Contract assemblers of small electrical housings close each housing with several M3 screws, driven by hand. The work is slow, and screws get missed or left loose. They need a desktop gantry screwdriving machine with two workplaces, so that the operator loads one while the machine drives screws at the other. It takes loose screws poured in from the bag. It stands on an ordinary assembly bench, indoors at 10 to 35 °C, and works one or two shifts a day.

Screws get dropped, and must not stop the machine. Jobs change several times a week, so positions and tightening torque are set in the programme, and a badly driven screw is reported. The plant puts its own guard round the workplace. Two people lift the machine onto the bench. It is a middle-priced product: buyers compare it with a second operator, not with a robot cell.

| Need | Target or limit |
|---|---|
| Yearly volume | 200 machines |
| Screw | M3 x 8 pan head, cross recess, head 5.6 mm across |
| Screw field at each workplace | 130 x 180 mm |
| Height of work with its jig | up to 90 mm |
| Load at each workplace | 5 kg |
| Tightening torque | up to 1.0 N m, set by programme |
| Time per screw, neighbouring holes | 4 s at most |
| Repeatability of position | 0.1 mm |
| Emergency stop | takes power from all drive motors and vents the air; nothing on the head may drop |
| Size over all travel, without loose cables and hoses or a separate screw supply | 800 wide, 700 deep, 1,100 mm high |
| Mass with screw supply | 75 kg at most |
| Mains | 230 V by an IEC C13 lead, 550 W |
| Air | 6 bar, 6 mm tube |

## Design

## What the screw asks for

An M3 x 8 screw takes up to 16 turns (8 / 0.5). At 750 rpm that is 1.3 s of the 4 s allowed. The bit must follow the sinking screw with a soft, steady push, so I plan for 20 to 50 N from a spring plus the driver's own weight. A workplace then carries 5 kg and up to 70 N from the bit, 119 N together; I take 130 N.

## Who moves, and how

| Choice | Taken | Rejected | Why it loses |
|---|---|---|---|
| Front-to-back motion | fixed bridge, two tables each on its own axis | moving bridge | about 21 kg to speed up against 7 kg, and it passes over the operator's hands |
| X and Y drive | toothed belt, 60 mm a turn | ball screw, 10 mm lead | 500 mm/s needs 3,000 rpm, where a stepper has little torque; the belt needs 500 rpm |
| Z drive | belt and motor brake | ball screw, 10 mm lead | 1.2 N m would press 750 N on a hand; the belt gives 63 N; weight adds 29 N to either |
| Screw supply | blown through a hose | picked up at the feeder | up to 500 mm each way adds 2 s to a 2.3 s cycle |
| Driver | servo motor | clutch driver | its torque is set by hand |

The tables are 200 mm square, with their centres 354 mm apart. The bridge doesn't move in y, so the bit always presses at y = 358, near the middle of each bed's 334.5 mm span between cross members. Under 130 N the bed (I about 69,000 mm⁴) sags FL³/48EI = 0.02 mm.

## What each axis needs and gets

| Axis | Needed | Available |
|---|---|---|
| Y1, Y2 | 7 kg x 6 m/s² = 42 N | 2 N m x 2π / 0.06 m = 209 N at stall |
| X | 7 kg x 6 m/s² = 42 N | the same |
| Z | 3 kg x (9.8 + 4) m/s² = 41 N | 63 N; brake of 2 N m holds 105 N |
| Bit feed | 52 N of cushion spring + 28 N of return spring = 80 N | 173 mm² x 0.5 MPa = 86 N |
| Spindle | 1.0 N m | 0.32 N m x 4 = 1.28 N m, rated 1.2 |

Moving masses are estimates. The X and Y belts are set to 35 N a strand, which puts 70 N on a motor shaft that may take 75, so they must be gauged: 37.5 N is the limit. Above 70 N of pull one strand goes slack, so stall force is not a working load.

Each table runs on one 15 mm rail with two blocks. The worst bit position is the table's inner edge, 118 mm from the left table's rail: with the load's centre there too, 130 N x 0.118 m = 15 N m, where catalogues give such a block around 100 N m. X has two rails 76 mm apart, because the bit pushes 125 mm ahead of the blocks: 70 x 125 / 76 = 115 N on each.

## A milled gantry on a welded base

A folded and welded base is cheap at 200 a year, but I must allow its width about ±1.8 mm. Each column bends at 12EI/L³ = 1,030 N/mm, so two in series forced over 1.8 mm would lock in 930 N. Therefore only the left column locates the bridge, by two dowels in the base and two in the beam. The right column hangs on one beam dowel, and its foot is clamped over a shim picked to the gap.

The beds follow the same rule: a round dowel hole in front and a 6 x 4.05 mm slot at the rear. Aluminium on steel shifts 0.08 mm over 334.5 mm for 20 °C.

In x the two columns give about 2,060 N/mm, so 42 N sways the beam 0.02 mm.

## Getting one screw under the bit

A drum with leaning vanes drops screws on a vibrating track, where they hang by their heads in a 3.4 mm groove. A brush sweeps off those lying askew. A shuttle parts off one screw and air blows it through a hose of 6 mm bore. The 8 mm shank is longer than the bore, so the screw can't turn over.

Two sprung jaws catch it with 3.6 mm of shank standing out, enough to find the hole while still held. The bit feed lifts 45 mm, which puts the bit about 5 mm above the hose's inlet. A spring between cylinder and driver gives 20 to 52 N over 21 mm.

Without air the driver's 18 N would sink up to 45 mm, so a return spring sits on the piston rod, inside the stroke sleeve. It is 323 mm long when free and gives 0.133 N/mm: 22 N at 158 mm, with the driver up, and 28 N at 113 mm, with the driver down. The cylinder has 86 - 52 = 34 N to spare for it, which leaves 6 N for friction. That must be measured; each 0.1 bar more at the regulator adds 1.7 N.

The spindle's thrust passes through two bearings and a ring into the driver's lower cap. The gearbox turns it through a tang with 0.1 mm of play each side, and so carries no thrust.

## Pieces and processes at 200 a year

No piece repays a mould. Sheet, bar and a few simple profiles do the work.

| Pieces | Material | Process |
|---|---|---|
| Base shell; most covers | steel DC01, 1.2 to 2 mm | laser cut, folded, powder coated; shell welded |
| Cross members, column pads | mild steel S235, 3 and 8 mm | laser cut, members folded, welded in, reamed in one jig |
| Beds, beam backbone, driver sleeve | aluminium 6063-T6 | extruded, seats milled |
| Columns, carriage, saddles, tables, Z plate, carrier and slide | aluminium 6061-T6 | milled |
| Beam hood and floor | aluminium 5052-H32, 2 mm | laser cut, hood folded |
| Spindle, nose, track, separator | stainless steel 303 | turned or milled |
| Jaws | tool steel O1 | milled, hardened, ground |
| Hopper | stainless steel 304, 1.5 mm | laser cut, folded, welded |
| Drum | PA12 | printed |

Each bed's rail seat, shoulder and dowel holes are cut in one set-up, as are the beam's two rail seats and its ends. Motors, guides, belts, cylinders, supplies, drives, PLC and panel parts are bought.

## Wires, air and the stop

Nine cables and two air lines climb a channel in the left column. Three of the cables end at the beam; the rest and the air lines reach the head by a drag chain of 48 mm radius, nearly seven diameters of the thickest cable; many need 7.5, so a type allowed this bend must be specified. The feed hose hangs outside, in bends of 100 mm radius, 75 under the feeder's outlet.

Mains stays inside the base. The stop button and the plant's guard act in series on a safety relay, which drops the 48 V supply's contactor and a 24 V rail for brake, valves and feeder. All motors but the cooling fan's lose power, the Z brake closes and the air is vented. The return spring then holds the driver up, or lifts it off the screw.

Strips 97 mm wide cover the beds, and the saddles reach round them, so falling screws stay off rails and belts. A 10 mm slot is open along each side, 8.5 mm above the deck; if bouncing screws get in, it needs brush strips.

## Assembly and service

1. Weld, ream and coat the base; fit panel parts; screw the wired tray in from below.
2. Set the beds on their dowels, then deck, strips and tables.
3. Dowel on the left column, hang the beam, measure the right gap, pick the shim, set the beam level and square, and tighten.
4. Close the beam and add the Z unit with its cover, then the driver, cylinder and nose, and last the rear hatch.
5. Build the feeder, test the stop by its button and by the guard's plug, and run trial screws.

A rear hatch opens 430 x 106 mm to breaker, relay and PLC. Jack screws reset the bed and X belts.

## Check against the brief

| Target | Verdict |
|---|---|
| Field 130 x 180 mm | met: 146 x 200 mm about each table's middle |
| Work 90 mm high | met: the held screw's tip clears the table by 106 mm |
| 5 kg a table | blocks met: 15 N m of roll at worst against about 100; stiffness not shown: under a central load the bed sags 0.02 mm, but its twist under a load at the table's edge and the cross members' sag must be worked out |
| 1.0 N m | torque met: 1.2 N m rated; accuracy from motor current to be tested; setting by programme not met: the PLC only starts the drive and reads its torque, so a torque command must be added |
| 4 s a screw | to be tested: moves and driving take about 2.3 s, leaving 1.7 s for delivery |
| 0.1 mm repeatability | to be tested |
| Emergency stop | met unless the one contactor welds shut, for which a second in series must be added: power and air go, the brake holds Z, and the return spring carries the driver's 18 N with 22 N or more; it must be tried before release |
| 800 x 700 x 1,100 mm | met: 727 x 629 x 983 mm at the ends of travel; the feeder stands beside the machine |
| 75 kg | to be tested: estimated at 60 kg; the machine's 55 kg is 27.5 kg for each of two lifters, over the usual 25, so parts must come off first |
| M3 x 8 screw | to be tested: jamming in the hose |
| 230 V by a C13 lead, 550 W | inlet met; power to be tested: 450 W of supplies must reach 82 % efficiency |
| Air at 6 bar, 6 mm tube | met: the tube pushes into a G1/8 fitting on the regulator, which sets 5 bar |
| 200 a year | not shown: no piece needs a mould, but three profiles need dies, whose least orders are to be asked |
| Middle price | not costed |
| Bad screw reported | not shown: the PLC reads torque and alarm; the limits for a bad screw must be set and tried |
| 10 to 35 °C | not shown: the base's heat at 35 °C must be worked out against its fan |
| One or two shifts | not shown: wear of jaws, springs and hose must be worked out |

Weak spots I accept, though twist and jamming stay open:

- The outer 27 mm of each table is out of reach.
- The beam is an open section. A 70 N thrust 153 mm ahead of it can twist it enough to move the nose about 0.2 mm in y. By then the screw is in its hole, and the bolted ends should reduce the twist; if a sum with them stays over 0.1 mm, a plate must close the section.
- The screw head has 0.4 mm of room in a straight hose and less in a bend, so jamming needs a long test, and a wider bore if it fails.
- Picking shims costs time on every machine.

One I don't accept: with the plant's guard wired only to the PLC, opening it need not stop the machine. Therefore only one of the two sockets for the plant ends on the PLC. The other is for the guard's two contacts and ends on the safety relay. It has a key of its own, so that the two plugs can't be swapped, and without the guard's plug the machine doesn't start.

design.py (build123d, millimetres) builds the pieces and their assembly, and ends with product, the parts list, where each made piece names the folder of its shop programs. Its other words: bodies: what moves as one, the first standing still; joins: how the copies of a body hold; joints: a tree, each at 0 in the pose drawn; stops: copies that meet at the end of a range; loops: pins that close a linkage; couples: gears, screws, belts and cables; springs: their two ends; cables: drawn only; order: each copy with the way it comes from, and how far; show: about six seconds of the product at work; along: threaded on before the wire is fixed; beside: lies by the product; slings: cloth or cord fast to two bodies; carries: the load of its use; yearly: how many are made in a year; spec: the ratings, loads, sizes and flows of such a product; drives: what moves each axis; tools: tool points with their payload; unit: two parts of one bought reducer or screw. Part 1 of 6:

FILE: design.py
"""Desktop gantry screwdriving machine: two tables, one servo driver and a blow feeder."""

from collections import defaultdict
from functools import cache
from math import acos, atan2, cos, degrees, hypot, pi, radians, sin, tan

from build123d import *


def both(size):
    return (-size, size)


def grid(xs, ys, zs):
    return [(x, y, z) for x in xs for y in ys for z in zs]


def row(first, pitch, count):
    return [first + k * pitch for k in range(count)]


def polar(r, angle):
    return (r * cos(radians(angle)), r * sin(radians(angle)))


RIGHT, LEFT, BACK, FRONT, UP, DOWN = (1, 0, 0), (-1, 0, 0), (0, 1, 0), (0, -1, 0), (0, 0, 1), (0, 0, -1)
CUT = Mode.SUBTRACT

# Metric screws
PITCH = {2.5: 0.45, 3: 0.5, 4: 0.7, 5: 0.8, 6: 1, 8: 1.25, 10: 1}  # M10 is fine
CLEAR = {2.5: 2.9, 3: 3.4, 4: 4.5, 5: 5.5, 6: 6.6, 8: 9}
COARSE = {4: 4.8, 6: 7}  # ISO 273 coarse series, over screws and dowels that the welded base places
SINK = {3: 6.2, 4: 8, 5: 9.5, 6: 11, 8: 14}
CLINCH = {2.5: 4.2, 3: 4.2, 4: 5.4, 6: 8.7}  # holes for self-clinching nuts and standoffs
DOWEL, DOWEL_SLIP, FRAME_DOWEL, FRAME_DOWEL_SLIP = 4, 4.03, 6, 6.03

# Base; its origin is on the bench under the middle of the front edge
SHELL, COVER = 1.5, 1.2
BASE_HALF, BASE_DEPTH, BASE_TOP, FOOT_HEIGHT = 335, 616, 170, 22
WALL_IN, REAR_IN, UNDER_TOP = BASE_HALF - SHELL, BASE_DEPTH - SHELL, BASE_TOP - SHELL
CORNER, LEAN, STRIP_TOP = 30, 34, 42
SLOPE_LENGTH = (BASE_TOP - STRIP_TOP) / cos(radians(LEAN))
SLOPE = Plane((0, 0, STRIP_TOP), RIGHT, (0, -cos(radians(LEAN)), sin(radians(LEAN))))
SCREEN, SCREEN_CUTOUT = (200, 146), (192, 138)
BUTTON_ROW, BUTTON_X, STOP_X = 93, (-265, -205, -145, 145, 205), 265
BUTTON_THREAD, STOP_THREAD, SOCKET_THREAD = 19, 22, 16
PORT_X, PORT_WIDTH, PORT_SETBACK, PORT_Z = 198.5, 99, 7, 31
USB_X, USB_SCREW, SERIAL_X, SERIAL_SCREW, ROCKER_X = 24, 14, -19.5, 12.5, 21.5
LOUVRE_Z, LOUVRE_REAR = row(39, 12, 10), 84
VENT, VENT_RADIUS = (248, 100), 38
SIDE_SOCKETS = grid([-BASE_HALF], (340, 365), [100])
EARTH_BAR, EARTH_WAYS = (-WALL_IN, 429, 158), (-51, -43, -35, -27, -19, 19, 27, 35)
EARTH_SCREWS = [(-BASE_HALF, EARTH_BAR[1] + y, EARTH_BAR[2]) for y in both(9)]
PLUG_HOLE, SIDE_PLUG = 14, (321, 145, BASE_TOP)
SILL_IN, FOOT_X, FOOT_Y = 275, 310, (70, 570)
DECK, DECK_HALF, DECK_FRONT = 2, 308, 98
LEDGE, LEDGE_SCREW_X, LEDGE_SCREW_Y, END_LEDGE_Y = 4, 301, (121, 356, 591), (105, 605.5)
MEMBER, MEMBER_WIDTH, FRONT_MEMBER_Y = 3, 45, 182.5
PAD, PAD_WINDOW = 8, ((-18, 18), (48, 92))
FAN, FAN_PITCH, INLET, AIR_INLET, REAR_SOCKET = (60, 95), 71.5, (265, 75), (-262, 38), (305, 60)  # at the rear
HATCH, HATCH_LAP, HATCH_SCREW_X, HATCH_EARTH = (both(215), (42, 148)), 14, (-150, 0, 150), (-110, BASE_DEPTH, 120)  # the opening

# Electrical tray
TRAY, TRAY_HALF, TRAY_WING = 2, 290, 42
TRAY_SCREWS = grid(both(283), (120, 265, 410, 555), [FOOT_HEIGHT - TRAY]) + grid(both(100), [603], [FOOT_HEIGHT - TRAY])
DRIVES, DRIVE_SCREW = grid(row(-230, 50, 4), [275], [FOOT_HEIGHT]), 56
MOTOR_SUPPLY, MOTOR_SUPPLY_SCREWS = (205, 330, FOOT_HEIGHT), grid(both(25), both(75), [0])
LOGIC_SUPPLY, LOGIC_SUPPLY_SCREWS = (65, 275, FOOT_HEIGHT), grid(both(16.5), [0], [0])
DIN_RAIL, DIN_LENGTH, DIN_SCREWS = (-70, 430, FOOT_HEIGHT), 380, grid((-180, 0, 180), [0], [0])
DIN_UNITS = {"PLC": (-100, 135, 90, 80, 55), "Safety relay": (-12, 36, 84, 80, 55), "Terminal blocks": (40, 63, 48, 46, 34),
             "Contactor": (105, 45, 58, 64, 44), "Breaker": (150, 36, 80, 74, 50)}  # place on the rail, width, depth, height, height of the terminals
VALVES, VALVE_SCREWS = (-50, 555, FOOT_HEIGHT), grid(both(28), [0], [0])
BOARD, BOARD_THICKNESS, STANDOFF = (100, 70), 1.6, 8
BOARD_AT, BOARD_SCREWS = (-90, 150, FOOT_HEIGHT - TRAY + STANDOFF), grid(both(45), both(30), [0])
BOARD_PLUGS = {"supply": (-30, 26), "PLC": (-12, 26), "brake": (4, 26), "valve": (18, 26), "fan": (32, 26),
               "drives": (-12, -26), "stop": (4, -26), "feeder": (18, -26)}
DECK_EARTH = (20, 320, UNDER_TOP)
SERVO_DRIVE, SERVO_DRIVE_SCREWS = (0, 429.5, UNDER_TOP), grid(both(66), both(47.5), [0])

# Belt drive of X, Y1 and Y2; its origin is on the rail seat between the pulleys, y along the belt
SEAT_WALL, BLOCK_HEIGHT, BLOCK_Y, BLOCK_SCREW, RAIL_PITCH = 7, 28, 36, 13, 60
MOTOR_PILOT, MOTOR_SCREW, MOTOR_FLANGE = 38.1, 23.57, 5  # NEMA 23
BELT_PITCH, BELT_BACK, BELT_WIDTH, BELT_Z, PULLEY_TEETH = 3, 1.3, 15, 15, 20  # HTD 3M
BRACKET, BRACKET_SCREW, CLAMP_SCREW, CLAMP_SPREAD = 8, 15, 7, 9.7
SWITCH_X, SWITCH_SCREW, SWITCH_PAST, FLAG_Y, FLAG_SCREW = 17, 9.5, 32, -30, (-9, 5)
BUFFER, BUFFER_LENGTH = 12, 15
IDLER_AXLE, IDLER_BEARING = 6, 5  # bore and width of a 686 bearing
IDLER_SLIDE, IDLER_SLIDE_HALF, IDLER_SLIDE_Y, IDLER_SCREW, IDLER_SPIGOT = 5, 10, (-9, 25), (5, 17), 10
TAKE_UP, JACK, JACK_Y, JACK_Z = 2, 8, 32, 3  # each idler can be set this far either way
RAIL_SHOULDER = (3.5, 2.5)  # width and height of the edge that a rail is laid against


def pulley_radius(teeth):
    return teeth * BELT_PITCH / (2 * pi) - 0.38


BRACKET_X = -(pulley_radius(PULLEY_TEETH) + BELT_BACK + BRACKET / 2)

# Y units; the origin is on the rail seat in the middle of the bed
Y_UNIT_X, Y_UNIT_Y, Y_SEAT = 177, 354, 153
Y_TRAVEL, Y_NOW, Y_PULLEY = 300, -117, 220
BED_LENGTH, BED_HALF, BED_WALL, BED_HEIGHT, WING_HALF, WING = 498, 47, 3, 26, 65, 4
Y_RAIL_X, Y_BELT_X, Y_RAIL_LENGTH, BED_SCREW_X, BED_SCREW_Y, BED_DOWEL_X = -18, 18, 460, (-39.5, 25), 8, 2
BED_SLOT = (6, 4.05)  # length and width, for the rear dowel
WING_SCREWS = grid(both(58), both(244), [UNDER_TOP - Y_SEAT])
END_BLOCK, END_SCREW, END_GRIP, Y_BUFFER = 12, 20, 10, (-10, 31)
END_Y = (BED_LENGTH - END_BLOCK) / 2
STRIP_HALF, STRIP_HEIGHT, STRIP_SCREW, STRIP_SHOULDER = 48.5, 44, (32, 26), 12
SADDLE, SADDLE_HALF, SADDLE_TOP = 6, (61, 40), 48
SADDLE_END = BED_LENGTH / 2 - END_BLOCK - BUFFER_LENGTH - Y_TRAVEL / 2
TABLE, TABLE_THICKNESS, TABLE_SCREW, TABLE_GRID, TABLE_SLOT = 200, 10, (55, 24), (42, 44), (72, 78, 9)

# Columns and beam; the beam's origin is in the middle of its rail seat
COLUMN, COLUMN_HALF, COLUMN_Y, COLUMN_Z, COLUMN_COVER = 25, 45, 517, (24, 627), 5
COLUMN_BOLT_Y, COLUMN_BOLT_Z, COLUMN_SPARE_Z, COLUMN_COVER_Z = 31, (47, 82, 117), row(190, 12, 10), (184, 420)
CHANNEL_DEPTH, PAD_DOWELS, BEAM_DOWELS = 20, [(-31, 135), (31, 64.5)], [(15, -40), (15, 40)]
RIGHT_DOWEL = BEAM_DOWELS[1]  # the only one in the beam's right end
SHIM, SHIM_MARGIN = 2, 1  # the shim's mean thickness, and how far its seat reaches past it all round
BEAM_Y, BEAM_Z, BEAM_HALF, BEAM_REAR, HOOD = 511, 568, 59, 107, 2
BEAM_BOLTS = [(6, -40), (6, 40), (24, -40), (24, 40)]
MIDDLE_BOLT = (6, 0)
WEB, WEB_HALF, RIB_Y, BEAM_EARTH = 12, 46, (34, 44), (-270, 22)
HOOD_FRONT, HOOD_SCREW_X = -26, (-305, -150, 150, 305)
FASCIA_HALF, FASCIA_SCREW, SPACER = 56.5, (352, 35), 6
FASCIA_Y = COLUMN_Y - COLUMN_HALF - SPACER - COVER - BEAM_Y
X_TRAVEL, X_NOW, X_PULLEY, X_RAIL_Z, X_BELT_Z, X_RAIL_LENGTH = 500, -12, 303, 38, 2, 640
PLATE = 10
CARRIAGE_END = BASE_HALF - BUFFER_LENGTH - X_TRAVEL / 2
BAR, BAR_HALF, BAR_Z, BAR_SCREW, BAR_DOWEL = 12, 44, 64, 27, 14
CHAIN_Y, CHAIN_WIDTH, CHAIN_HEIGHT, CHAIN_RADIUS, CHAIN_PITCH = 75, 40, 18, 48, 20
CHAIN_START, CHAIN_LOOP, CHAIN_END, CHAIN_SCREW = -197, 178, 0, (12, 7)
CABLE_SLOT, LEAD_HOLE, LEAD_PAST, GROMMET_HOLE = ((-272, -218), both(20.5)), 7, 24, 16.2

# Z unit; the origin is on the front of the Z plate, level with the middle of the beam
Z_PLATE_Y = BEAM_Y - BLOCK_HEIGHT - 3 * PLATE
HEAD_HALF, HEAD_FRONT, HEAD_TOP, HEAD_BOTTOM, BOX_BOTTOM, BOX_REAR = 46, -22, 179, -123, 99, 112
HEAD_SCREW_Z, BOX_SCREW_Z, SLOT_HALF, SLOT_TOP = (-108, -21, 65), (132, 152), 16.5, 133
Z_RANGE, Z_MOTOR, Z_IDLER, Z_TEETH, Z_BELT_WIDTH, Z_BELT_Y, Z_CLAMP_SPREAD = (-10, 90), 142, -98, 40, 9, 10, 6.5
Z_RAIL, Z_RAIL_LENGTH, Z_RAIL_PITCH, Z_BLOCK_HEIGHT, Z_BLOCKS, Z_BLOCK_SCREW = 22, 190, 40, 16, (-39, 4), (12.5, 10)
CARRIER_Z, RIB_HALF, RIB_WIDTH, Z_BUFFER_X, Z_SWITCH = sum(Z_BLOCKS) / 2, 20, 8.3, 27, (-30, 108)
Z_BUFFERS = (CARRIER_Z - RIB_HALF + Z_RANGE[0] - BUFFER / 2, CARRIER_Z + RIB_HALF + Z_RANGE[1] + BUFFER / 2)
Z_SLIDE_SCREWS = [(x, b + z) for x in both(Z_BLOCK_SCREW[0]) for b in Z_BLOCKS for z in both(Z_BLOCK_SCREW[1])]
Z_PLATE_Z, GUARD_Y, GUARD_STRIP, GUARD_NECK, Z_GUARD_SCREW = (-122, 173), -20.5, 7.5, (-74, 119), 10
Z_POST, Z_PULL_SINK, HEAD_EARTH = 20, 5.5, (-37, 164)
RING, RING_SCREWS, RING_Y = (98, 128), [(66, 118), (66, 138)], (-25, -8)
SLIDE_HALF, SLIDE_Y, SLIDE_Z = 18, (-37, -25), (-294, 75)
FEED_RAIL, FEED_RAIL_LENGTH, FEED_RAIL_PITCH, FEED_BLOCK_HEIGHT, FEED_STOP = -134, 270, 25, 13, (12, -265)
RAIL_GROOVE, BLOCK_LIP = 1.2, 2  # these and the dowels of foot and nose bracket line the bit up with its guide
FLANK_RELIEF = 0.2  # rail and blocks are laid against the left flank, and the right one stands clear
CYLINDER, CYLINDER_SEAT, CYLINDER_SCREW_Z, CYLINDER_THREAD = (50, -55), -55, (-88, -75), 16
FEED_STROKE, CUSHION = 45, 21  # the cushion takes up the bit's reach past the jaws and a whole screw, even with the nose on the work

# Driver; the origin is on the spindle's axis under the foot
SPINDLE_Y, DRIVER_Z = -95, -171
DRIVER, DRIVER_RADIUS, DRIVER_SCREW = (72, 54), 8, (29.5, 20.5)
DRIVER_FOOT, GEAR_FACE, SLEEVE_TOP, DRIVER_TOP = 11, 24, 145, 151
BACK_PLATE_Y = SLIDE_Y[0] + RAIL_GROOVE - FEED_BLOCK_HEIGHT - PLATE / 2 - SPINDLE_Y
FEED_BLOCKS, FEED_BLOCK_SCREW, BACK_SCREW, BACK_DOWEL, LUG_SCREW_X, LUG_Z = (38, 76), (10, 7.5), 5, 12, (23.5, 32.5), (-19, -6)
ROD = (CYLINDER[0], CYLINDER[1] - SPINDLE_Y)
COLLAR_Z, CUSHION_SPRING, JAW_SPRING = (43, 55), (13, 1.4), (4, 0.5)  # springs: outside, wire
HOUSING, GEAR_LENGTH, GEAR_SCREW, GEAR_RATIO, SERVO_SCREW = 23, 42, 17, 4, 23  # inside the sleeve
SPINDLE_BEARINGS, SPINDLE_BEARING, SPINDLE_END, BIT_TIP = (-20, -10), 5, -33, -178  # two 6800 bearings and their width
DOG, DOG_Z, DOG_SCREW_Z, TANG, TANG_PLAY, THRUST_FACE = 15, (-2, 20), 12, 4, 0.1, 14

# Nose, for M3 x 8 pan heads of 5.6; the origin is on the spindle's axis under the bracket
SCREW_HEAD, SHANK_WAY = 5.6, 3.4
NOSE_BRACKET, NOSE_SCREW, NOSE_DOWEL, GUIDE_FLAT, NOSE_CORE, NOSE_BOTTOM, NOSE_TIP = 11, 14, 7, 4, 6, -29.5, -43
FEED_BORE, FEED_TUBE, INLET_ANGLE, INLET_MEETS, INLET_MOUTH, INLET_DEPTH, TUBE_LENGTH = 6, 8, 25, -29, 26.5, 5, 34
HOSE_SLEEVE, COLLET_GROOVE = (13, 28), (10, 11.5)  # outside and length; from the spigot's end
JAW, JAW_PIN, JAW_PIVOT, JAW_SPRING_Z, JAW_OPENS, JAW_CUP, JAW_BORE = 9, 2.5, (9.3, -12), -4.5, 7, -37.5, 4
JAW_RELIEF = (1.2, 3.2)  # depth and half width; the screw's head bears on the cup's flanks, clear of the split line
JAW_SPRING_X = (NOSE_CORE - 0.5, 10.5)
INLET_WAY = (0, -sin(radians(INLET_ANGLE)), cos(radians(INLET_ANGLE)))

# Feeder; the origin is under the middle of its front edge
FEEDER_AT, FEEDER_HALF, FEEDER_DEPTH, FEEDER_TOP = (812, 440, 12), 76, 180, 163
SEAM, TUB_HEIGHT, NOTCH, HINGE_Z, BROW, FEEDER_LEAN, HOOD_REAR = 36, 46, (21, 42), 64, 130, 33, 58
FEEDER_SLOPE = Plane((0, 0, BROW), RIGHT, (0, -sin(radians(FEEDER_LEAN)), cos(radians(FEEDER_LEAN))))
FEEDER_SLOPE_LENGTH = (FEEDER_TOP - BROW) / sin(radians(FEEDER_LEAN))
SEAM_SCREW_Z, SEAM_SCREW_Y, APRON_SCREW = 40, (14, 35, 88, 145, 166), 47
BACK_FLANGE, BACK_TAB = 17, (48, 5)  # the feeder's back hangs under its top on two pairs of screws
DISPLAY_CUTOUT, LAMP, FEEDER_BUTTONS = (98, 44), (-63, 30), [(63, 19), (63, 42)]
LID_HALF, LID_Y, LID_HINGE_X, HOOD_HINGE_X, HINGE_SCREW, HINGE_AXIS, HINGE_OPENS = 55, (86, 150), 40, 45, (6.5, 6), 1.8, 105
HANDLE, HANDLE_HALF, HANDLE_Y, HANDLE_HEIGHT, HANDLE_BEND = 7, 37, 70, 22, 11
THROTTLE, TUB_PLUG, FEEDER_SOCKET, REGULATOR_SCREWS = (68, 108), (-47, 19), (-42, 20), grid(both(26), [FEEDER_DEPTH], [120])
# The feeder's works
BULKHEAD_Y, BULKHEAD_FEET = 78, grid(both(55), [88], [0])
DRUM_Z, DRUM_STAND_Y, DRUM_FEET, GEAR_MODULE, DRUM_TEETH, PINION_TEETH, PINION_ANGLE = 78, 155, grid(both(15), [168], [0]), 1.5, 72, 17, -35
MESH_PLAY = 0.3  # added to the centre distance, for the play of the brackets' screws
PINION_X, PINION_Z = (a + b for a, b in zip(polar(GEAR_MODULE * (DRUM_TEETH + PINION_TEETH) / 2 + MESH_PLAY, PINION_ANGLE), (0, DRUM_Z)))
GEARMOTOR_Y, GEARMOTOR_SCREW, GEARMOTOR_FEET = 139, 8.5, grid((50, 63), [129], [0])
DRUM_LENGTH, DRUM_MOUTH, VANE, VANE_LEAN, DRUM_STAND, DRUM_SPIGOT = 34, 38, 16, 45, 2, 8
HOPPER_HALF, HOPPER_Z, HOPPER_FLOOR_Z, HOPPER_FALL, GATE_HALF, WING_SIZE, WING_LEAN = 41, (36, 134), 72, 30, 26, (12, 20), 45
ROOF_HALF, ROOF_LENGTH, FLARE, FLARE_LENGTH = 61, 46, 50, 30
TRACK_TOP, TRACK_HALF, TRACK_SCREWS, VIBRATOR_Y, VIBRATOR_SCREW = 100, 4, [(54, 70), (68, 70)], 61, 11
GUARD_SCREWS, TRACK_SENSOR, OVER_HEADS, THROW = [(10, 109), (17, 109)], (-14, 102), 3.5, 15
BRUSH_Z, BRUSH_Y, BRUSH_MOTOR, BRUSH_SCREW, CATCH_SCREWS = 125, (85, 93), (20, 35), 15, [(-16, 152), (16, 152)]
SEPARATOR_Z, POST, SHUTTLE_Y, SHUTTLE_FLOOR, SHUTTLE_X, SHUTTLE_STROKE, POCKET_Y = (80, 104), (28, 16), (17, 38), 91, (-8, 18), 12, 35
SEPARATOR_HALF, SEPARATOR_Y, SEPARATOR_SCREWS, POST_SINK, HOSE_THREAD = 35, (10, 42), [(-14, 13.5), (14, 13.5)], 15, 10
FORK, FORK_Z, FORK_STROKE, FORK_PIN_Y, HEAD_STOP_Z = 6, (97.2, 99.7), 6, 26.4, 101.2
SHUTTLE_AXIS = (sum(SHUTTLE_Y) / 2, (SHUTTLE_FLOOR + SEPARATOR_Z[1]) / 2)
FEEDER_VALVES, FEEDER_VALVE_SCREW = (56, 48, SHELL), 20
FEEDER_BOARD, FEEDER_BOARD_AT, FEEDER_BOARD_SCREWS = (50, 80), (-45, 54), grid(both(21), both(36), [0])
FEEDER_PLUGS = {"machine": (-19, 23), "display": (-19, 8), "lamp": (-19, -8), "buttons": (-19, -22),
                "sensor": (19, 23), "drum": (19, 8), "valves": (19, -8), "vibrator": (19, -22)}


# ---------------------------------------------------------------- features


def outline(corners):
    """A sketch through corners (u, v), or (u, v, radius) where one is rounded."""
    with BuildSketch() as sketch:
        Polygon(*[c[:2] for c in corners], align=None)
        for radius in {c[2] for c in corners if len(c) > 2}:
            spots = [Vector(c[:2]) for c in corners if c[2:] == (radius,)]
            fillet([v for v in sketch.vertices() if any((v.center() - s).length < 1e-6 for s in spots)], radius)
    return sketch.sketch


def oblong(u, v, radius=0):
    """The corners of a rectangle over the spans u and v."""
    return [(a, b, radius) if radius else (a, b) for a, b in ((u[0], v[0]), (u[1], v[0]), (u[1], v[1]), (u[0], v[1]))]


def mirrored(half):
    """The corners of an outline that is symmetric about u = 0, from those of its right half."""
    return half + [(-c[0], *c[1:]) for c in reversed(half)]


def slots(places, length, width, angle=0):
    with BuildSketch() as sketch:
        with Locations(*places):
            SlotOverall(length, width, rotation=angle)
    return sketch.sketch


def prism(axis, span, shape, mode=Mode.ADD):
    """Extrudes a sketch or corners over a span of the axis: X takes (y, z), Y takes (x, z), Z takes (x, y)."""
    plane = {"X": Plane.YZ.offset(min(span)), "Y": Plane.XZ.offset(-max(span)), "Z": Plane.XY.offset(min(span))}[axis]
    extrude(plane * (outline(shape) if isinstance(shape, list) else shape), abs(span[1] - span[0]), dir=plane.z_dir, mode=mode)


def block(x, y, z, mode=Mode.ADD):
    with Locations((min(x), min(y), min(z))):
        Box(abs(x[1] - x[0]), abs(y[1] - y[0]), abs(z[1] - z[0]), align=Align.MIN, mode=mode)


def turned(profile, mode=Mode.ADD):
    """Revolves a profile of (radius, z) about the z axis."""
    revolve(Plane.XZ * outline(profile), Axis.Z, mode=mode)


def pegs(points, way, d, length, mode=Mode.ADD):
    with Locations(*[Plane(p, z_dir=way) for p in points]):
        Cylinder(d / 2, length, align=(Align.CENTER, Align.CENTER, Align.MIN), mode=mode)


def disc(d, z, mode=Mode.ADD):
    pegs([(0, 0, min(z))], UP, d, abs(z[1] - z[0]), mode)


def hexagon(across, z, mode=Mode.ADD):
    prism("Z", z, [polar(across / 2 / cos(pi / 6), a) for a in range(0, 360, 60)], mode)


def holes(points, way, d, depth):
    pegs(points, way, d, depth, CUT)


def counterbored(points, way, size, depth, sink):
    holes(points, way, CLEAR[size], depth)
    holes(points, way, SINK[size], sink)


def blind_tapped(points, way, size, depth):
    """A thread of this depth, its core drilled three pitches deeper."""
    holes(points, way, size, depth)
    holes(points, way, round(size - PITCH[size], 2), depth + 3 * PITCH[size])


def folded(axis, span, path, t):
    """Sheet folded along a path: the metal lies to the path's left, and each bend has an inside radius of t."""
    points = [Vector(p) for p in path]
    ways = [(b - a).normalized() for a, b in zip(points, points[1:])]
    near, far = [], []
    for p, before, after in zip(points, ways[:1] + ways, ways + ways[-1:]):
        inner = p + Vector(-before.Y - after.Y, before.X + after.X) * (t / (1 + before.dot(after)))
        turn = round(before.cross(after).Z, 6)
        near.append((p.X, p.Y, 2 * t if turn > 0 else t) if turn else (p.X, p.Y))
        far.append((inner.X, inner.Y, t if turn > 0 else 2 * t) if turn else (inner.X, inner.Y))
    prism(axis, span, near + far[::-1])


def shifted(points, by):
    return [tuple(a + b for a, b in zip(p, by)) for p in points]


def at_y(points, y):
    return [(x, y, z) for x, z in points]


def at_x(points, x):
    return [(x, y, z) for y, z in points]


def at_z(points, z):
    return [(p[0], p[1], z) for p in points]


def on_plane(plane, points, height=0):
    return [plane.from_local_coords((u, v, height)) for u, v in points]


def rail_holes(length, pitch):
    count = int((length - 10) // pitch) + 1
    return row(-(count - 1) * pitch / 2, pitch, count)


def block_screws(x):
    """The screws of two HGH15 blocks on the rail at x."""
    return [(x + a, y + b) for a in both(BLOCK_SCREW) for y in both(BLOCK_Y) for b in both(BLOCK_SCREW)]


def motor_screws(u, v):
    return [(u + a, v + b) for a in both(MOTOR_SCREW) for b in both(MOTOR_SCREW)]


def gear_outline(teeth):
    """Involute teeth of 20 degrees with 0.2 of backlash, one tooth on +x."""
    pitch = GEAR_MODULE * teeth / 2
    base, root, tip = pitch * cos(radians(20)), pitch - 1.25 * GEAR_MODULE, pitch + GEAR_MODULE

    def half_tooth(r):
        roll = acos(min(base / r, 1))
        return degrees(pi / (2 * teeth) - 0.1 / pitch + tan(radians(20)) - radians(20) - tan(roll) + roll)

    radii = (root, pitch - GEAR_MODULE / 2, pitch + GEAR_MODULE / 4, tip)
    flanks = [(r, -half_tooth(r)) for r in radii] + [(r, half_tooth(r)) for r in reversed(radii)]
    return [polar(r, a + 360 * k / teeth) for k in range(teeth) for r, a in flanks]


# ---------------------------------------------------------------- base

MEMBER_TOP = Y_SEAT - SEAT_WALL
COLUMN_BOLTS = [(y, z) for y in both(COLUMN_BOLT_Y) for z in COLUMN_BOLT_Z]
BED_SCREW_ROW = [unit + x for unit in both(Y_UNIT_X) for x in BED_SCREW_X]
DECK_SCREWS = [(unit + x, Y_UNIT_Y + y) for unit in both(Y_UNIT_X) for x, y, _ in WING_SCREWS]
DECK_SCREWS += [(x, y) for x in both(LEDGE_SCREW_X) for y in LEDGE_SCREW_Y] + [(0, y) for y in END_LEDGE_Y]
CONSOLE_UNDERSIDE = SLOPE.offset(-SHELL - 0.3)  # the weld's gap


def under_console(y):
    return CONSOLE_UNDERSIDE.origin.Z + (y - CONSOLE_UNDERSIDE.origin.Y) / tan(radians(LEAN))


def console_edge(z):
    return CONSOLE_UNDERSIDE.origin.Y + (z - CONSOLE_UNDERSIDE.origin.Z) * tan(radians(LEAN))


def rolled_corner():
    with BuildPart() as core:
        with Locations((BASE_HALF - CORNER, CORNER, FOOT_HEIGHT)):
            Cylinder(CORNER - SHELL, BASE_TOP, arc_size=90, rotation=(0, 0, -90), align=None)
        split(bisect_by=CONSOLE_UNDERSIDE, keep=Keep.BOTTOM)
    return Solid.thicken(core.faces().filter_by(GeomType.CYLINDER)[0], SHELL)


def vent_slots():
    spots = [(16 * i + 8 * (j % 2), 8 * j) for i in range(-3, 3) for j in range(-4, 5)]
    return slots([(VENT[0] + y, VENT[1] + z) for y, z in spots if hypot(abs(y) + 3, z) < VENT_RADIUS], 10, 2)


@cache
def make_right_side():
    wall, sill_start, low, high = (WALL_IN, BASE_HALF), CORNER + 6, FOOT_HEIGHT + 2 * SHELL + 1, BASE_TOP - 2 * SHELL - 1
    with BuildPart() as panel:
        prism("X", wall, [(CORNER, FOOT_HEIGHT), (sill_start - 2, FOOT_HEIGHT), (sill_start - 2, low), (BASE_DEPTH, low), (BASE_DEPTH, high),
                          (DECK_FRONT - 2, high), (DECK_FRONT - 2, UNDER_TOP), (console_edge(UNDER_TOP), UNDER_TOP), (CORNER, under_console(CORNER))])
        folded("Y", (DECK_FRONT, BASE_DEPTH), [(BASE_HALF, high), (BASE_HALF, BASE_TOP), (DECK_HALF, BASE_TOP)], SHELL)
        folded("Y", (sill_start, BASE_DEPTH), [(SILL_IN, FOOT_HEIGHT), (BASE_HALF, FOOT_HEIGHT), (BASE_HALF, low)], SHELL)
        add(rolled_corner())
        for z in LOUVRE_Z:
            front = max(console_edge(z) + 7, CORNER + 9)
            prism("X", wall, slots([((front + LOUVRE_REAR) / 2, z)], LOUVRE_REAR - front, 3), CUT)
        prism("X", wall, vent_slots(), CUT)
        prism("X", wall, oblong([COLUMN_Y + y for y in PAD_WINDOW[0]], PAD_WINDOW[1], 5), CUT)
        holes(shifted(at_x(COLUMN_BOLTS, BASE_HALF), (0, COLUMN_Y, 0)), LEFT, CLEAR[8], SHELL)
        holes(shifted(at_x(PAD_DOWELS, BASE_HALF), (0, COLUMN_Y, 0)), LEFT, FRAME_DOWEL + 2, SHELL)
        holes([SIDE_PLUG], DOWN, PLUG_HOLE, SHELL)
        holes(grid([FOOT_X], FOOT_Y, [FOOT_HEIGHT]), UP, CLINCH[6], SHELL)
        holes([p for p in at_z(TRAY_SCREWS, FOOT_HEIGHT) if p[0] > SILL_IN], UP, CLINCH[4], SHELL)
    return panel.part


@cache
def make_left_side():
    with BuildPart() as panel:
        add(make_right_side())
        mirror(about=Plane.YZ, mode=Mode.REPLACE)
        holes(SIDE_SOCKETS, RIGHT, SOCKET_THREAD + 0.2, SHELL)
        holes(EARTH_SCREWS, RIGHT, CLEAR[4], SHELL)
    return panel.part


@cache
def make_console():
    top_y, bend_end = SLOPE_LENGTH * sin(radians(LEAN)), 2 * SHELL * tan(radians(LEAN / 2))
    blend = CORNER / sin(radians(LEAN))
    with BuildSketch() as corners:  # the slope's edge follows the rolled corners of the sides
        with Locations(*[(x, bend_end + blend / 2 - 20) for x in both(BASE_HALF)]):
            Rectangle(2 * CORNER, blend + 40)
        with Locations(*[(x, bend_end + blend) for x in both(BASE_HALF - CORNER)]):
            Ellipse(CORNER, blend, mode=CUT)
    with BuildPart() as console:
        folded("X", both(BASE_HALF), [(DECK_FRONT - 0.3, BASE_TOP), (top_y, BASE_TOP), (0, STRIP_TOP), (0, FOOT_HEIGHT)], SHELL)
        extrude(SLOPE * corners.sketch, 20, both=True, mode=CUT)
        for x in both(PORT_X):
            extrude(SLOPE * outline(oblong((x - PORT_WIDTH / 2, x + PORT_WIDTH / 2), (-30, bend_end + 1))), 20, both=True, mode=CUT)
        with Locations(SLOPE.location * Pos(0, SLOPE_LENGTH / 2)):
            Box(*SCREEN_CUTOUT, 2 * SHELL, mode=CUT)
        holes(on_plane(SLOPE, [(x, BUTTON_ROW) for x in BUTTON_X]), -SLOPE.z_dir, BUTTON_THREAD + 0.2, SHELL)
        holes(on_plane(SLOPE, [(STOP_X, BUTTON_ROW)]), -SLOPE.z_dir, STOP_THREAD + 0.3, SHELL)
    return console.part


def port_plate():
    half, back = PORT_WIDTH / 2 + SHELL, PORT_SETBACK + SHELL
    folded("Z", (FOOT_HEIGHT, STRIP_TOP - 1), [(half, SHELL), (half, back), (-half, back), (-half, SHELL)], SHELL)


@cache
def make_usb_plate():
    with BuildPart() as plate:
        port_plate()
        for x in both(USB_X):
            block((x - 7.5, x + 7.5), (0, 10), (PORT_Z - 3.75, PORT_Z + 3.75), CUT)
            holes(grid((x - USB_SCREW, x + USB_SCREW), [PORT_SETBACK], [PORT_Z]), BACK, CLEAR[3], SHELL)
    return plate.part


@cache
def make_switch_plate():
    with BuildPart() as plate:
        port_plate()
        prism("Y", (0, 10), oblong((SERIAL_X - 9, SERIAL_X + 9), (PORT_Z - 5, PORT_Z + 5), 2), CUT)  # D-sub 9
        holes(grid((SERIAL_X - SERIAL_SCREW, SERIAL_X + SERIAL_SCREW), [PORT_SETBACK], [PORT_Z]), BACK, CLEAR[3], SHELL)
        block((ROCKER_X - 9.6, ROCKER_X + 9.6), (0, 10), (PORT_Z - 6.5, PORT_Z + 6.5), CUT)
    return plate.part


FAN_SCREWS = [(FAN[0] + x, FAN[1] + z) for x in both(FAN_PITCH / 2) for z in both(FAN_PITCH / 2)]
INLET_SCREWS = [(INLET[0] + x, INLET[1]) for x in both(20)]
HATCH_SCREWS = [(x, z + side * HATCH_LAP / 2) for x in HATCH_SCREW_X for z, side in zip(HATCH[1], both(1))]
HATCH_SCREWS += [(x, sum(HATCH[1]) / 2) for x in both(HATCH[0][1] + HATCH_LAP / 2)]


@cache
def make_rear_panel():
    wall, low = (REAR_IN, BASE_DEPTH), FOOT_HEIGHT + 2 * SHELL
    with BuildPart() as panel:
        prism("Y", wall, oblong(both(WALL_IN), (low, UNDER_TOP), 2))
        folded("X", both(SILL_IN - 0.5), [(BASE_DEPTH - 22, FOOT_HEIGHT), (BASE_DEPTH, FOOT_HEIGHT), (BASE_DEPTH, low + 5)], SHELL)
        holes([p for p in at_z(TRAY_SCREWS, FOOT_HEIGHT) if abs(p[0]) < SILL_IN], UP, CLINCH[4], SHELL)
        prism("Y", wall, oblong(*HATCH, 6), CUT)
        holes(at_y(HATCH_SCREWS, BASE_DEPTH), FRONT, CLINCH[4], SHELL)
        prism("Y", wall, oblong((INLET[0] - 14, INLET[0] + 14), (INLET[1] - 16, INLET[1] + 16), 2), CUT)  # IEC 60320 C14 with fuse drawer
        holes(at_y(INLET_SCREWS, BASE_DEPTH), FRONT, CLINCH[3], SHELL)
        holes(at_y([AIR_INLET, REAR_SOCKET], BASE_DEPTH), FRONT, SOCKET_THREAD + 0.2, SHELL)
    return panel.part


@cache
def make_service_hatch():
    """Carries the fan; with it off, a hand reaches breaker, relay, PLC and valve."""
    wall = (BASE_DEPTH, BASE_DEPTH + SHELL)
    with BuildPart() as hatch:
        prism("Y", wall, oblong(*[(low - HATCH_LAP, high + HATCH_LAP) for low, high in HATCH], 6))
        for z in row(-31.5, 7, 10):
            prism("Y", wall, slots([(FAN[0], FAN[1] + z)], 2 * (38**2 - (abs(z) + 2) ** 2) ** 0.5, 4), CUT)
        holes(at_y(FAN_SCREWS + HATCH_SCREWS, BASE_DEPTH), BACK, CLEAR[4], SHELL)
    return hatch.part


@cache
def make_column_pad():
    with BuildPart() as pad:
        prism("X", both(PAD / 2), oblong(both(COLUMN_HALF), (FOOT_HEIGHT + 10, MEMBER_TOP + 8), 4))
        prism("X", both(PAD / 2), oblong(*PAD_WINDOW, 5), CUT)
        holes(at_x(COLUMN_BOLTS, PAD / 2), LEFT, 8, PAD)
        holes(at_x(PAD_DOWELS, PAD / 2), LEFT, FRAME_DOWEL, PAD)
    return pad.part


def cross_member(half, depth):
    with BuildPart() as member:
        side = MEMBER_WIDTH / 2
        folded("X", both(half), [(side, -depth), (side, 0), (-side, 0), (-side, -depth)], MEMBER)
        holes(grid(BED_SCREW_ROW, both(BED_SCREW_Y), [0]), DOWN, CLINCH[4], MEMBER)
        holes([(unit + BED_DOWEL_X, 0, 0) for unit in both(Y_UNIT_X)], DOWN, DOWEL, MEMBER)
    return member.part


@cache
def make_front_member():
    return cross_member(WALL_IN, 28)


@cache
def make_rear_member():
    return cross_member(WALL_IN - PAD, 38)


@cache
def make_side_ledge():
    middle = LEDGE_SCREW_Y[1]
    with BuildPart() as ledge:
        prism("Z", (-LEDGE, 0), oblong((-7, 11), both(250), 2))
        holes([(0, y - middle, 0) for y in LEDGE_SCREW_Y], DOWN, 4, LEDGE)
    return ledge.part


@cache
def make_end_ledge():
    with BuildPart() as ledge:
        prism("Z", (-LEDGE, 0), oblong(both(100), (-15, REAR_IN - END_LEDGE_Y[1]), 2))
        holes([(0, 0, 0)], DOWN, 4, LEDGE)
    return ledge.part


@cache
def make_deck():
    with BuildPart() as deck:
        prism("Z", (0, DECK), oblong(both(DECK_HALF - 0.3), (DECK_FRONT, BASE_DEPTH), 1))
        for x in both(Y_UNIT_X):
            prism("Z", (0, DECK), oblong((x - BED_HALF - 0.6, x + BED_HALF + 0.6), [Y_UNIT_Y + y for y in both(BED_LENGTH / 2 + 0.6)], 1), CUT)
        holes(at_z(DECK_SCREWS + shifted(SERVO_DRIVE_SCREWS, SERVO_DRIVE), 0), UP, CLEAR[4], DECK)
    return deck.part


DRIVE_SCREWS = [(x, y + a, z) for x, y, z in DRIVES for a in both(DRIVE_SCREW)]
SUPPLY_SCREWS = shifted(MOTOR_SUPPLY_SCREWS, MOTOR_SUPPLY) + shifted(LOGIC_SUPPLY_SCREWS, LOGIC_SUPPLY) + shifted(VALVE_SCREWS, VALVES)


@cache
def make_tray():
    """Its front follows the console and the rolled corners, so that the base is shut from below."""
    near, far = (PORT_X + x for x in both(PORT_WIDTH / 2))
    with BuildPart() as tray:
        prism("Z", (-TRAY, 0), mirrored([(near, SHELL, 1), (near, PORT_SETBACK, 1), (far, PORT_SETBACK, 1), (far, SHELL, 1), (WALL_IN, SHELL, CORNER - SHELL),
                                         (WALL_IN, TRAY_WING, 5), (TRAY_HALF, TRAY_WING, 5), (TRAY_HALF, REAR_IN - 2, 5)]))
        holes(at_z(TRAY_SCREWS + SUPPLY_SCREWS, 0), DOWN, CLEAR[4], TRAY)
        holes(at_z(DRIVE_SCREWS + shifted(DIN_SCREWS, DIN_RAIL), 0), DOWN, CLINCH[4], TRAY)
        holes(at_z(shifted(BOARD_SCREWS, BOARD_AT), 0), DOWN, CLINCH[3], TRAY)
    return tray.part


def bare_board(size, screws):
    with BuildPart() as board:
        prism("Z", (0, BOARD_THICKNESS), oblong(both(size[0] / 2), both(size[1] / 2)))
        holes(screws, UP, 3.2, BOARD_THICKNESS)
    return board.part


@cache
def make_interface_board():
    return bare_board(BOARD, BOARD_SCREWS)


# ---------------------------------------------------------------- belt drives


IDLER_SCREWS = [(x, IDLER_SCREW[1]) for x in both(IDLER_SCREW[0])]
IDLER_SEAT, IDLER_WIDTH = BELT_Z - BELT_WIDTH / 2 - 1.5, BELT_WIDTH + 3
Z_IDLER_SEAT, Z_IDLER_WIDTH = Z_BELT_Y - Z_BELT_WIDTH / 2 - 1.5, Z_BELT_WIDTH + 3
HGR15, MGN15, MGN12 = (15, 15), (15, 10), (12, 8)  # width and height of the rails


def drive_holes(pulley_y, travel, to_piece, way, thickness):
    """Motor seat, idler seat and home switch of a belt drive; to_piece takes (x, y) of the drive to the piece."""
    switch = -travel / 2 - SWITCH_PAST
    holes([to_piece(0, pulley_y)], way, MOTOR_PILOT + 0.1, thickness)
    holes([to_piece(*p) for p in motor_screws(0, pulley_y)], way, 4, thickness)
    holes([to_piece(x, y - pulley_y) for x, y in IDLER_SCREWS], way, 4, thickness)
    holes([to_piece(0, JACK_Y - pulley_y)], way, JACK, thickness)
    holes([to_piece(SWITCH_X, switch + y) for y in both(SWITCH_SCREW)], way, 3, thickness)
    holes([to_piece(SWITCH_X, switch - LEAD_PAST)], way, LEAD_HOLE, thickness)  # the switch's lead


def axle(flange, seat, width):
    """A profile from the flange's rim up: the wheel lies between a shoulder and an E-clip."""
    top, r = seat + width, IDLER_AXLE / 2
    return [(flange / 2, seat - 0.5), (r + 1, seat - 0.5), (r + 1, seat), (r, seat), (r, top), (2, top), (2, top + 0.75), (r, top + 0.75), (r, top + 2), (r - 0.4, top + 2.4), (0, top + 2.4)]


def stud(flange, spigot, wall):
    """A profile up to the flange's rim: an M6 stud, and a spigot that fills the hole in a wall."""
    neck, end = 0.3 - wall, -wall - 10
    return [(0, end), (2.3, end), (3, end + 0.7), (3, neck - 1.8), (2.3, neck - 1.8), (2.3, neck), (spigot / 2 - 0.3, neck), (spigot / 2, neck + 0.3), (spigot / 2, 0), (flange / 2, 0)]


@cache
def make_idler_slide():
    """A jack screw pushes it along the belt until the strands are tight, and two screws then clamp it."""
    with BuildPart() as slide:
        prism("Z", (0, IDLER_SLIDE), oblong(both(IDLER_SLIDE_HALF), IDLER_SLIDE_Y, 2))
        disc(IDLER_SPIGOT, (0, IDLER_SLIDE), CUT)
        prism("Z", (0, IDLER_SLIDE), slots(IDLER_SCREWS, CLEAR[4] + 2 * TAKE_UP, CLEAR[4], 90), CUT)
    return slide.part


@cache
def make_idler_post():
    r = IDLER_SPIGOT / 2 + 0.015
    with BuildPart() as post:
        turned([(0, 0.2), (r - 0.3, 0.2), (r, 0.7), (r, IDLER_SLIDE), (6, IDLER_SLIDE), *axle(12, IDLER_SEAT, IDLER_WIDTH)])
    return post.part


@cache
def make_jack_post():
    r, foot = JACK / 2 + 0.02, 0.5 - SEAT_WALL
    with BuildPart() as post:
        turned([(0, foot), (r - 0.3, foot), (r, foot + 0.6), (r, 0), (4.5, 0), (4.5, 6.5), (4, 7), (0, 7)])
        holes([(0, 4.5, JACK_Z)], FRONT, 4, 9)
    return post.part


@cache
def make_short_idler_post():
    """A screw from the Z plate's edge draws it along its slot, and keeps it from turning with its nut."""
    with BuildPart() as post:
        turned(stud(Z_POST, IDLER_SPIGOT - 0.05, PLATE) + axle(Z_POST, Z_IDLER_SEAT, Z_IDLER_WIDTH))
        holes([(0, -IDLER_SPIGOT / 2, -PLATE / 2)], BACK, 3, IDLER_SPIGOT)
    return post.part


CLAMP_SCREWS = [(y, BELT_Z + z) for y in both(CLAMP_SCREW) for z in both(CLAMP_SPREAD)]


@cache
def make_belt_bracket():
    with BuildPart() as bracket:
        block(both(BRACKET / 2), both(20), (1.5, BLOCK_HEIGHT))
        holes(at_x(CLAMP_SCREWS, BRACKET / 2), LEFT, 3, BRACKET)
        blind_tapped(grid([0], both(BRACKET_SCREW), [BLOCK_HEIGHT]), DOWN, 4, 9)
    return bracket.part


@cache
def make_home_flag():
    with BuildPart() as flag:
        folded("Y", both(10), [(COVER / 2, 7 - BLOCK_HEIGHT), (COVER / 2, 0), (-14, 0)], COVER)
        holes(grid([FLAG_SCREW[0]], both(FLAG_SCREW[1]), [0]), DOWN, CLEAR[3], COVER)
    return flag.part


FLAG_SCREWS = [(SWITCH_X + FLAG_SCREW[0], FLAG_Y + y) for y in both(FLAG_SCREW[1])]


# ---------------------------------------------------------------- Y units

BED_SCREWS = grid(BED_SCREW_X, [member - Y_UNIT_Y + y for member in (FRONT_MEMBER_Y, COLUMN_Y) for y in both(BED_SCREW_Y)], [0])
BED_DOWELS = [(BED_DOWEL_X, member - Y_UNIT_Y, 0) for member in (FRONT_MEMBER_Y, COLUMN_Y)]
Y_SHOULDER = (Y_RAIL_X - HGR15[0] / 2 - RAIL_SHOULDER[0], Y_RAIL_X - HGR15[0] / 2)
TABLE_SCREWS = [(x, y) for x in both(TABLE_SCREW[0]) for y in both(TABLE_SCREW[1])]
TABLE_DOWELS = [(x, 0) for x in both(TABLE_SCREW[0])]
SADDLE_SCREWS = block_screws(Y_RAIL_X)


def bed_section():
    inside, wing = BED_HALF - BED_WALL, UNDER_TOP - Y_SEAT
    return mirrored([(BED_HALF, -SEAT_WALL, 1), (BED_HALF, wing - WING, 1), (WING_HALF, wing - WING, 0.5), (WING_HALF, wing, 0.5), (BED_HALF, wing, 0.5),
                     (BED_HALF, BED_HEIGHT, 1), (inside, BED_HEIGHT, 1), (inside, 0, 0.5)])

@cache
def make_bed():
    with BuildPart() as bed:
        prism("Y", both(BED_LENGTH / 2), bed_section())
        block(Y_SHOULDER, both(Y_RAIL_LENGTH / 2), (0, RAIL_SHOULDER[1]))
        holes(BED_DOWELS[:1], DOWN, DOWEL_SLIP, SEAT_WALL)  # the front dowel locates the bed
        prism("Z", (-SEAT_WALL, 0), slots(BED_DOWELS[1:], *BED_SLOT, 90), CUT)  # the rear one only keeps it in line
        holes(grid([Y_RAIL_X], rail_holes(Y_RAIL_LENGTH, RAIL_PITCH), [0]) + grid(both(END_SCREW), both(END_Y), [0]), DOWN, 4, SEAT_WALL)
        holes(BED_SCREWS, DOWN, COARSE[4], SEAT_WALL)
        holes(WING_SCREWS, DOWN, 4, WING)
        drive_holes(Y_PULLEY, Y_TRAVEL, lambda x, y: (Y_BELT_X + x, y, 0), DOWN, SEAT_WALL)
    return bed.part


@cache
def make_end_block():
    top = STRIP_HEIGHT - COVER
    with BuildPart() as end:
        prism("Y", both(END_BLOCK / 2), oblong(both(BED_HALF - BED_WALL - 0.2), (0, top), 1))
        for side in both(1):  # clears the bend of the cover strip
            block(both(BED_HALF), (side * (END_BLOCK / 2 - 1.5), side * END_BLOCK / 2), (top - 1.5, top), CUT)
        counterbored(grid(both(END_SCREW), [0], [top]), DOWN, 4, top, top - END_GRIP)
        holes(at_y([Y_BUFFER] + [(x, STRIP_SCREW[1]) for x in both(STRIP_SCREW[0])], -END_BLOCK / 2), BACK, 4, END_BLOCK)
        blind_tapped([(0, 0, top)], DOWN, 4, 9)
    return end.part


@cache
def make_saddle():
    (half, wing), top, post = SADDLE_HALF, BLOCK_HEIGHT + SADDLE, STRIP_HALF + 1
    left, right = Y_RAIL_X - 19, Y_RAIL_X + 31
    with BuildPart() as saddle:
        side = [(half, wing, 2), (right, wing, 7), (right, SADDLE_END, 3), (left, SADDLE_END, 3), (left, wing, 7), (-half, wing, 2)]
        prism("Z", (BLOCK_HEIGHT, SADDLE_TOP), side + [(x, -y, r) for x, y, r in reversed(side)])
        block(both(post), both(SADDLE_END), (top, SADDLE_TOP), CUT)
        holes(at_z(SADDLE_SCREWS + [(Y_BELT_X + BRACKET_X, y) for y in both(BRACKET_SCREW)], top), DOWN, CLEAR[4], SADDLE)
        holes(at_z(shifted(FLAG_SCREWS, (Y_BELT_X, 0)), top), DOWN, 3, SADDLE)
        blind_tapped(at_z(TABLE_SCREWS, SADDLE_TOP), DOWN, 5, 11)
        holes(at_z(TABLE_DOWELS, SADDLE_TOP), DOWN, DOWEL, 8)
    return saddle.part


@cache
def make_cover_strip():
    end, tangent = BED_LENGTH / 2, 2 * COVER
    front, low = -end - COVER, UNDER_TOP + DECK + 0.5 - Y_SEAT
    with BuildPart() as strip:
        folded("Y", (front + tangent, end), [(STRIP_HALF, STRIP_HEIGHT - 8), (STRIP_HALF, STRIP_HEIGHT), (-STRIP_HALF, STRIP_HEIGHT), (-STRIP_HALF, STRIP_HEIGHT - 8)], COVER)
        folded("X", both(STRIP_HALF - tangent), [(front + 10, STRIP_HEIGHT), (front, STRIP_HEIGHT), (front, low)], COVER)
        block(both(STRIP_HALF), (front, -end), (STRIP_HEIGHT - STRIP_SHOULDER, STRIP_HEIGHT - tangent))
        holes(grid(both(STRIP_SCREW[0]), [front], [STRIP_SCREW[1]]), BACK, CLEAR[4], COVER)
        holes([(0, END_Y, STRIP_HEIGHT)], DOWN, CLEAR[4], COVER)
    return strip.part


@cache
def make_table():
    inner, y, width = TABLE_SLOT
    with BuildPart() as table:
        prism("Z", (0, TABLE_THICKNESS), oblong(both(TABLE / 2), both(TABLE / 2), 5))
        prism("Z", (0, TABLE_THICKNESS), slots([(TABLE / 2, a) for a in both(y)], 2 * (TABLE / 2 - inner), width), CUT)  # for toe clamps
        holes(grid(row(-2 * TABLE_GRID[0], TABLE_GRID[0], 5), row(-2 * TABLE_GRID[1], TABLE_GRID[1], 5), [0]), UP, 4, TABLE_THICKNESS)
        counterbored(at_z(TABLE_SCREWS, TABLE_THICKNESS), DOWN, 5, TABLE_THICKNESS, 6)
        holes(at_z(TABLE_DOWELS, 0), UP, DOWEL_SLIP, 6)
    return table.part


# ---------------------------------------------------------------- columns and beam


def column_bolts(bolts, x=COLUMN):
    return [(x, BEAM_Y + y - COLUMN_Y, BEAM_Z + z) for y, z in bolts]


COLUMN_COVER_SCREWS = [(y, z) for y in both(COLUMN_BOLT_Y) for z in COLUMN_COVER_Z]
X_BUFFER_Y = BEAM_Y - BLOCK_HEIGHT - PLATE / 2
X_SHOULDER = (HGR15[0] / 2 - X_RAIL_Z, HGR15[0] / 2 - X_RAIL_Z + RAIL_SHOULDER[0])  # the lower rail is the master; the upper one is set from the carriage


@cache
def plain_column():
    """What both columns share. The origin is on the inner face, level with the bench."""
    (front, rear), foot = PAD_WINDOW[0], PAD_WINDOW[1][0]
    with BuildPart() as column:
        block((0, COLUMN), both(COLUMN_HALF), COLUMN_Z)
        channel = [(front, foot, 7), (rear, foot, 7), (rear, 430, 7), (42, 455, 7), (42, 605, 7), (25, 605, 7), (25, 512, 7), (front, 465, 7)]  # for cables
        prism("X", (0, CHANNEL_DEPTH), channel, CUT)
        counterbored(at_x(COLUMN_BOLTS, COLUMN), LEFT, 8, COLUMN, 10)
        counterbored(column_bolts(BEAM_BOLTS), LEFT, 6, COLUMN, 8)
        blind_tapped(grid([COLUMN], both(COLUMN_BOLT_Y), COLUMN_SPARE_Z), LEFT, 4, 7)
        blind_tapped(at_x(COLUMN_COVER_SCREWS + [(X_BUFFER_Y - COLUMN_Y, BEAM_Z)], 0), RIGHT, 4, 9)
        blind_tapped([(FASCIA_SCREW[0] - BASE_HALF, -COLUMN_HALF, BEAM_Z + z) for z in both(FASCIA_SCREW[1])], BACK, 4, 11)
    return column.part


@cache
def make_right_column():
    """Hangs on one dowel of the beam; its foot finds its own place on the base, and the screws clamp it there."""
    with BuildPart() as column:
        add(plain_column())
        block((0, SHIM), both(COLUMN_HALF), (COLUMN_Z[0], BASE_TOP + SHIM_MARGIN), CUT)  # the shim's seat
        holes(column_bolts([RIGHT_DOWEL], 0), RIGHT, FRAME_DOWEL_SLIP, 9)
        holes(at_x(PAD_DOWELS, 0), RIGHT, COARSE[FRAME_DOWEL], 9)  # clear of the dowels that carry the shim
    return column.part


@cache
def make_left_column():
    """Its dowels locate the gantry on the base."""
    with BuildPart() as column:
        add(plain_column())
        holes(at_x(PAD_DOWELS, 0) + column_bolts(BEAM_DOWELS, 0), RIGHT, FRAME_DOWEL_SLIP, 9)
        counterbored(column_bolts([MIDDLE_BOLT]), LEFT, 6, COLUMN, 8)
        mirror(about=Plane.YZ, mode=Mode.REPLACE)
    return column.part


@cache
def make_column_shim():
    """Takes up the welded base's width under the right column's foot: leaves of 0.5 to 2 are picked to fill the gap, 4 at most."""
    with BuildPart() as shim:
        prism("X", (0, SHIM), oblong(both(COLUMN_HALF - SHIM_MARGIN), (COLUMN_Z[0] + SHIM_MARGIN, BASE_TOP), 2))
        prism("X", (0, SHIM), oblong(*PAD_WINDOW, 5), CUT)
        holes(at_x(COLUMN_BOLTS, 0), RIGHT, CLEAR[8], SHIM)
        holes(at_x(PAD_DOWELS, 0), RIGHT, CLEAR[FRAME_DOWEL], SHIM)
    return shim.part


@cache
def make_column_cover():
    with BuildPart() as cover:
        prism("X", (0, COLUMN_COVER), oblong(both(COLUMN_HALF), (BASE_TOP + 0.5, BEAM_Z - BEAM_HALF - 0.5), 1))
        with Locations(*[Plane(p, z_dir=LEFT) for p in at_x(COLUMN_COVER_SCREWS, 0)]):
            CounterSinkHole(CLEAR[4] / 2, 4.6, COLUMN_COVER, 90)
    return cover.part


def backbone_section():
    (near, far), flange, rib = RIB_Y, WEB_HALF - WEB, BEAM_HALF - HOOD
    upper = [(0, WEB_HALF, 0.5), (near, WEB_HALF, 2), (near, rib, 0.5), (far, rib, 0.5), (far, flange, 2), (WEB, flange, 2)]
    return upper + [(y, -z, r) for y, z, r in reversed(upper)]


def hood_screws(z):
    return grid(HOOD_SCREW_X, [sum(RIB_Y) / 2], [z])


@cache
def make_backbone():
    with BuildPart() as backbone:
        prism("X", both(BASE_HALF), backbone_section())
        block(both(BASE_HALF), (-RAIL_SHOULDER[1], 0), X_SHOULDER)
        prism("Y", (SEAT_WALL, WEB), oblong((X_PULLEY - 29.5, BASE_HALF + 10), (X_BELT_Z - 29.5, X_BELT_Z + 29.5), 7), CUT)
        blind_tapped(grid(rail_holes(X_RAIL_LENGTH, RAIL_PITCH), [0], both(X_RAIL_Z)), BACK, 4, 8)
        drive_holes(X_PULLEY, X_TRAVEL, lambda x, y: (y, 0, X_BELT_Z - x), BACK, WEB)
        holes(at_y([BEAM_EARTH], 0), BACK, 4, WEB)
        holes(at_x([RIGHT_DOWEL], BASE_HALF), LEFT, FRAME_DOWEL, 9)
        holes(at_x(BEAM_DOWELS, -BASE_HALF), RIGHT, FRAME_DOWEL, 9)
        blind_tapped(at_x(BEAM_BOLTS, BASE_HALF), LEFT, 6, 15)
        blind_tapped(at_x(BEAM_BOLTS + [MIDDLE_BOLT], -BASE_HALF), RIGHT, 6, 15)
        blind_tapped(hood_screws(BEAM_HALF - HOOD), DOWN, 4, 8)
        blind_tapped(hood_screws(HOOD - BEAM_HALF), UP, 4, 8)
    return backbone.part


FASCIA_SCREWS = grid(both(FASCIA_SCREW[0]), [FASCIA_Y], both(FASCIA_SCREW[1]))


@cache
def make_fascia():
    lip = FASCIA_Y + 7
    with BuildPart() as fascia:
        folded("X", both(BASE_HALF + COLUMN), [(lip, FASCIA_HALF), (FASCIA_Y, FASCIA_HALF), (FASCIA_Y, -FASCIA_HALF), (lip, -FASCIA_HALF)], COVER)
        holes(FASCIA_SCREWS, BACK, CLEAR[4], COVER)
    return fascia.part


FIXED_CHAIN_SCREWS = [(CHAIN_START + CHAIN_SCREW[0], CHAIN_Y + y) for y in both(CHAIN_SCREW[1])]


@cache
def make_beam_hood():
    """Top and back of the beam; the drag chain lies on it."""
    half, tangent, flap = BASE_HALF - 0.3, 2 * HOOD, COLUMN_Y + COLUMN_HALF + 0.5 - BEAM_Y
    low = HOOD + 0.3 - BEAM_HALF
    with BuildPart() as hood:
        folded("X", both(half - tangent), [(BEAM_REAR, low), (BEAM_REAR, BEAM_HALF), (HOOD_FRONT, BEAM_HALF)], HOOD)
        block(both(half), (HOOD_FRONT, BEAM_REAR - tangent), (BEAM_HALF - HOOD, BEAM_HALF))
        folded("Z", (low, BEAM_HALF - tangent), [(half, flap), (half, BEAM_REAR), (-half, BEAM_REAR), (-half, flap)], HOOD)
        holes(hood_screws(BEAM_HALF), DOWN, CLEAR[4], HOOD)
        holes(at_z(FIXED_CHAIN_SCREWS, BEAM_HALF), DOWN, CLINCH[3], HOOD)
        prism("Z", (BEAM_HALF - HOOD, BEAM_HALF), oblong(CABLE_SLOT[0], [CHAIN_Y + y for y in CABLE_SLOT[1]], 5), CUT)
        prism("Y", (BEAM_REAR - HOOD, BEAM_REAR), slots([(X_PULLEY - 20, z) for z in row(-30, 10, 7)], 60, 4), CUT)  # motor vents
    return hood.part


@cache
def make_beam_floor():
    with BuildPart() as floor:
        prism("Z", (0, HOOD), oblong(both(BASE_HALF - 0.3), (HOOD_FRONT, BEAM_REAR), 2))
        holes(hood_screws(0), UP, CLEAR[4], HOOD)
    return floor.part


CARRIAGE_SCREWS = [(y, x) for z in both(X_RAIL_Z) for x, y in block_screws(z)]
BAR_SCREWS = [(x, z) for x in both(BAR_SCREW) for z in both(BAR_Z)]
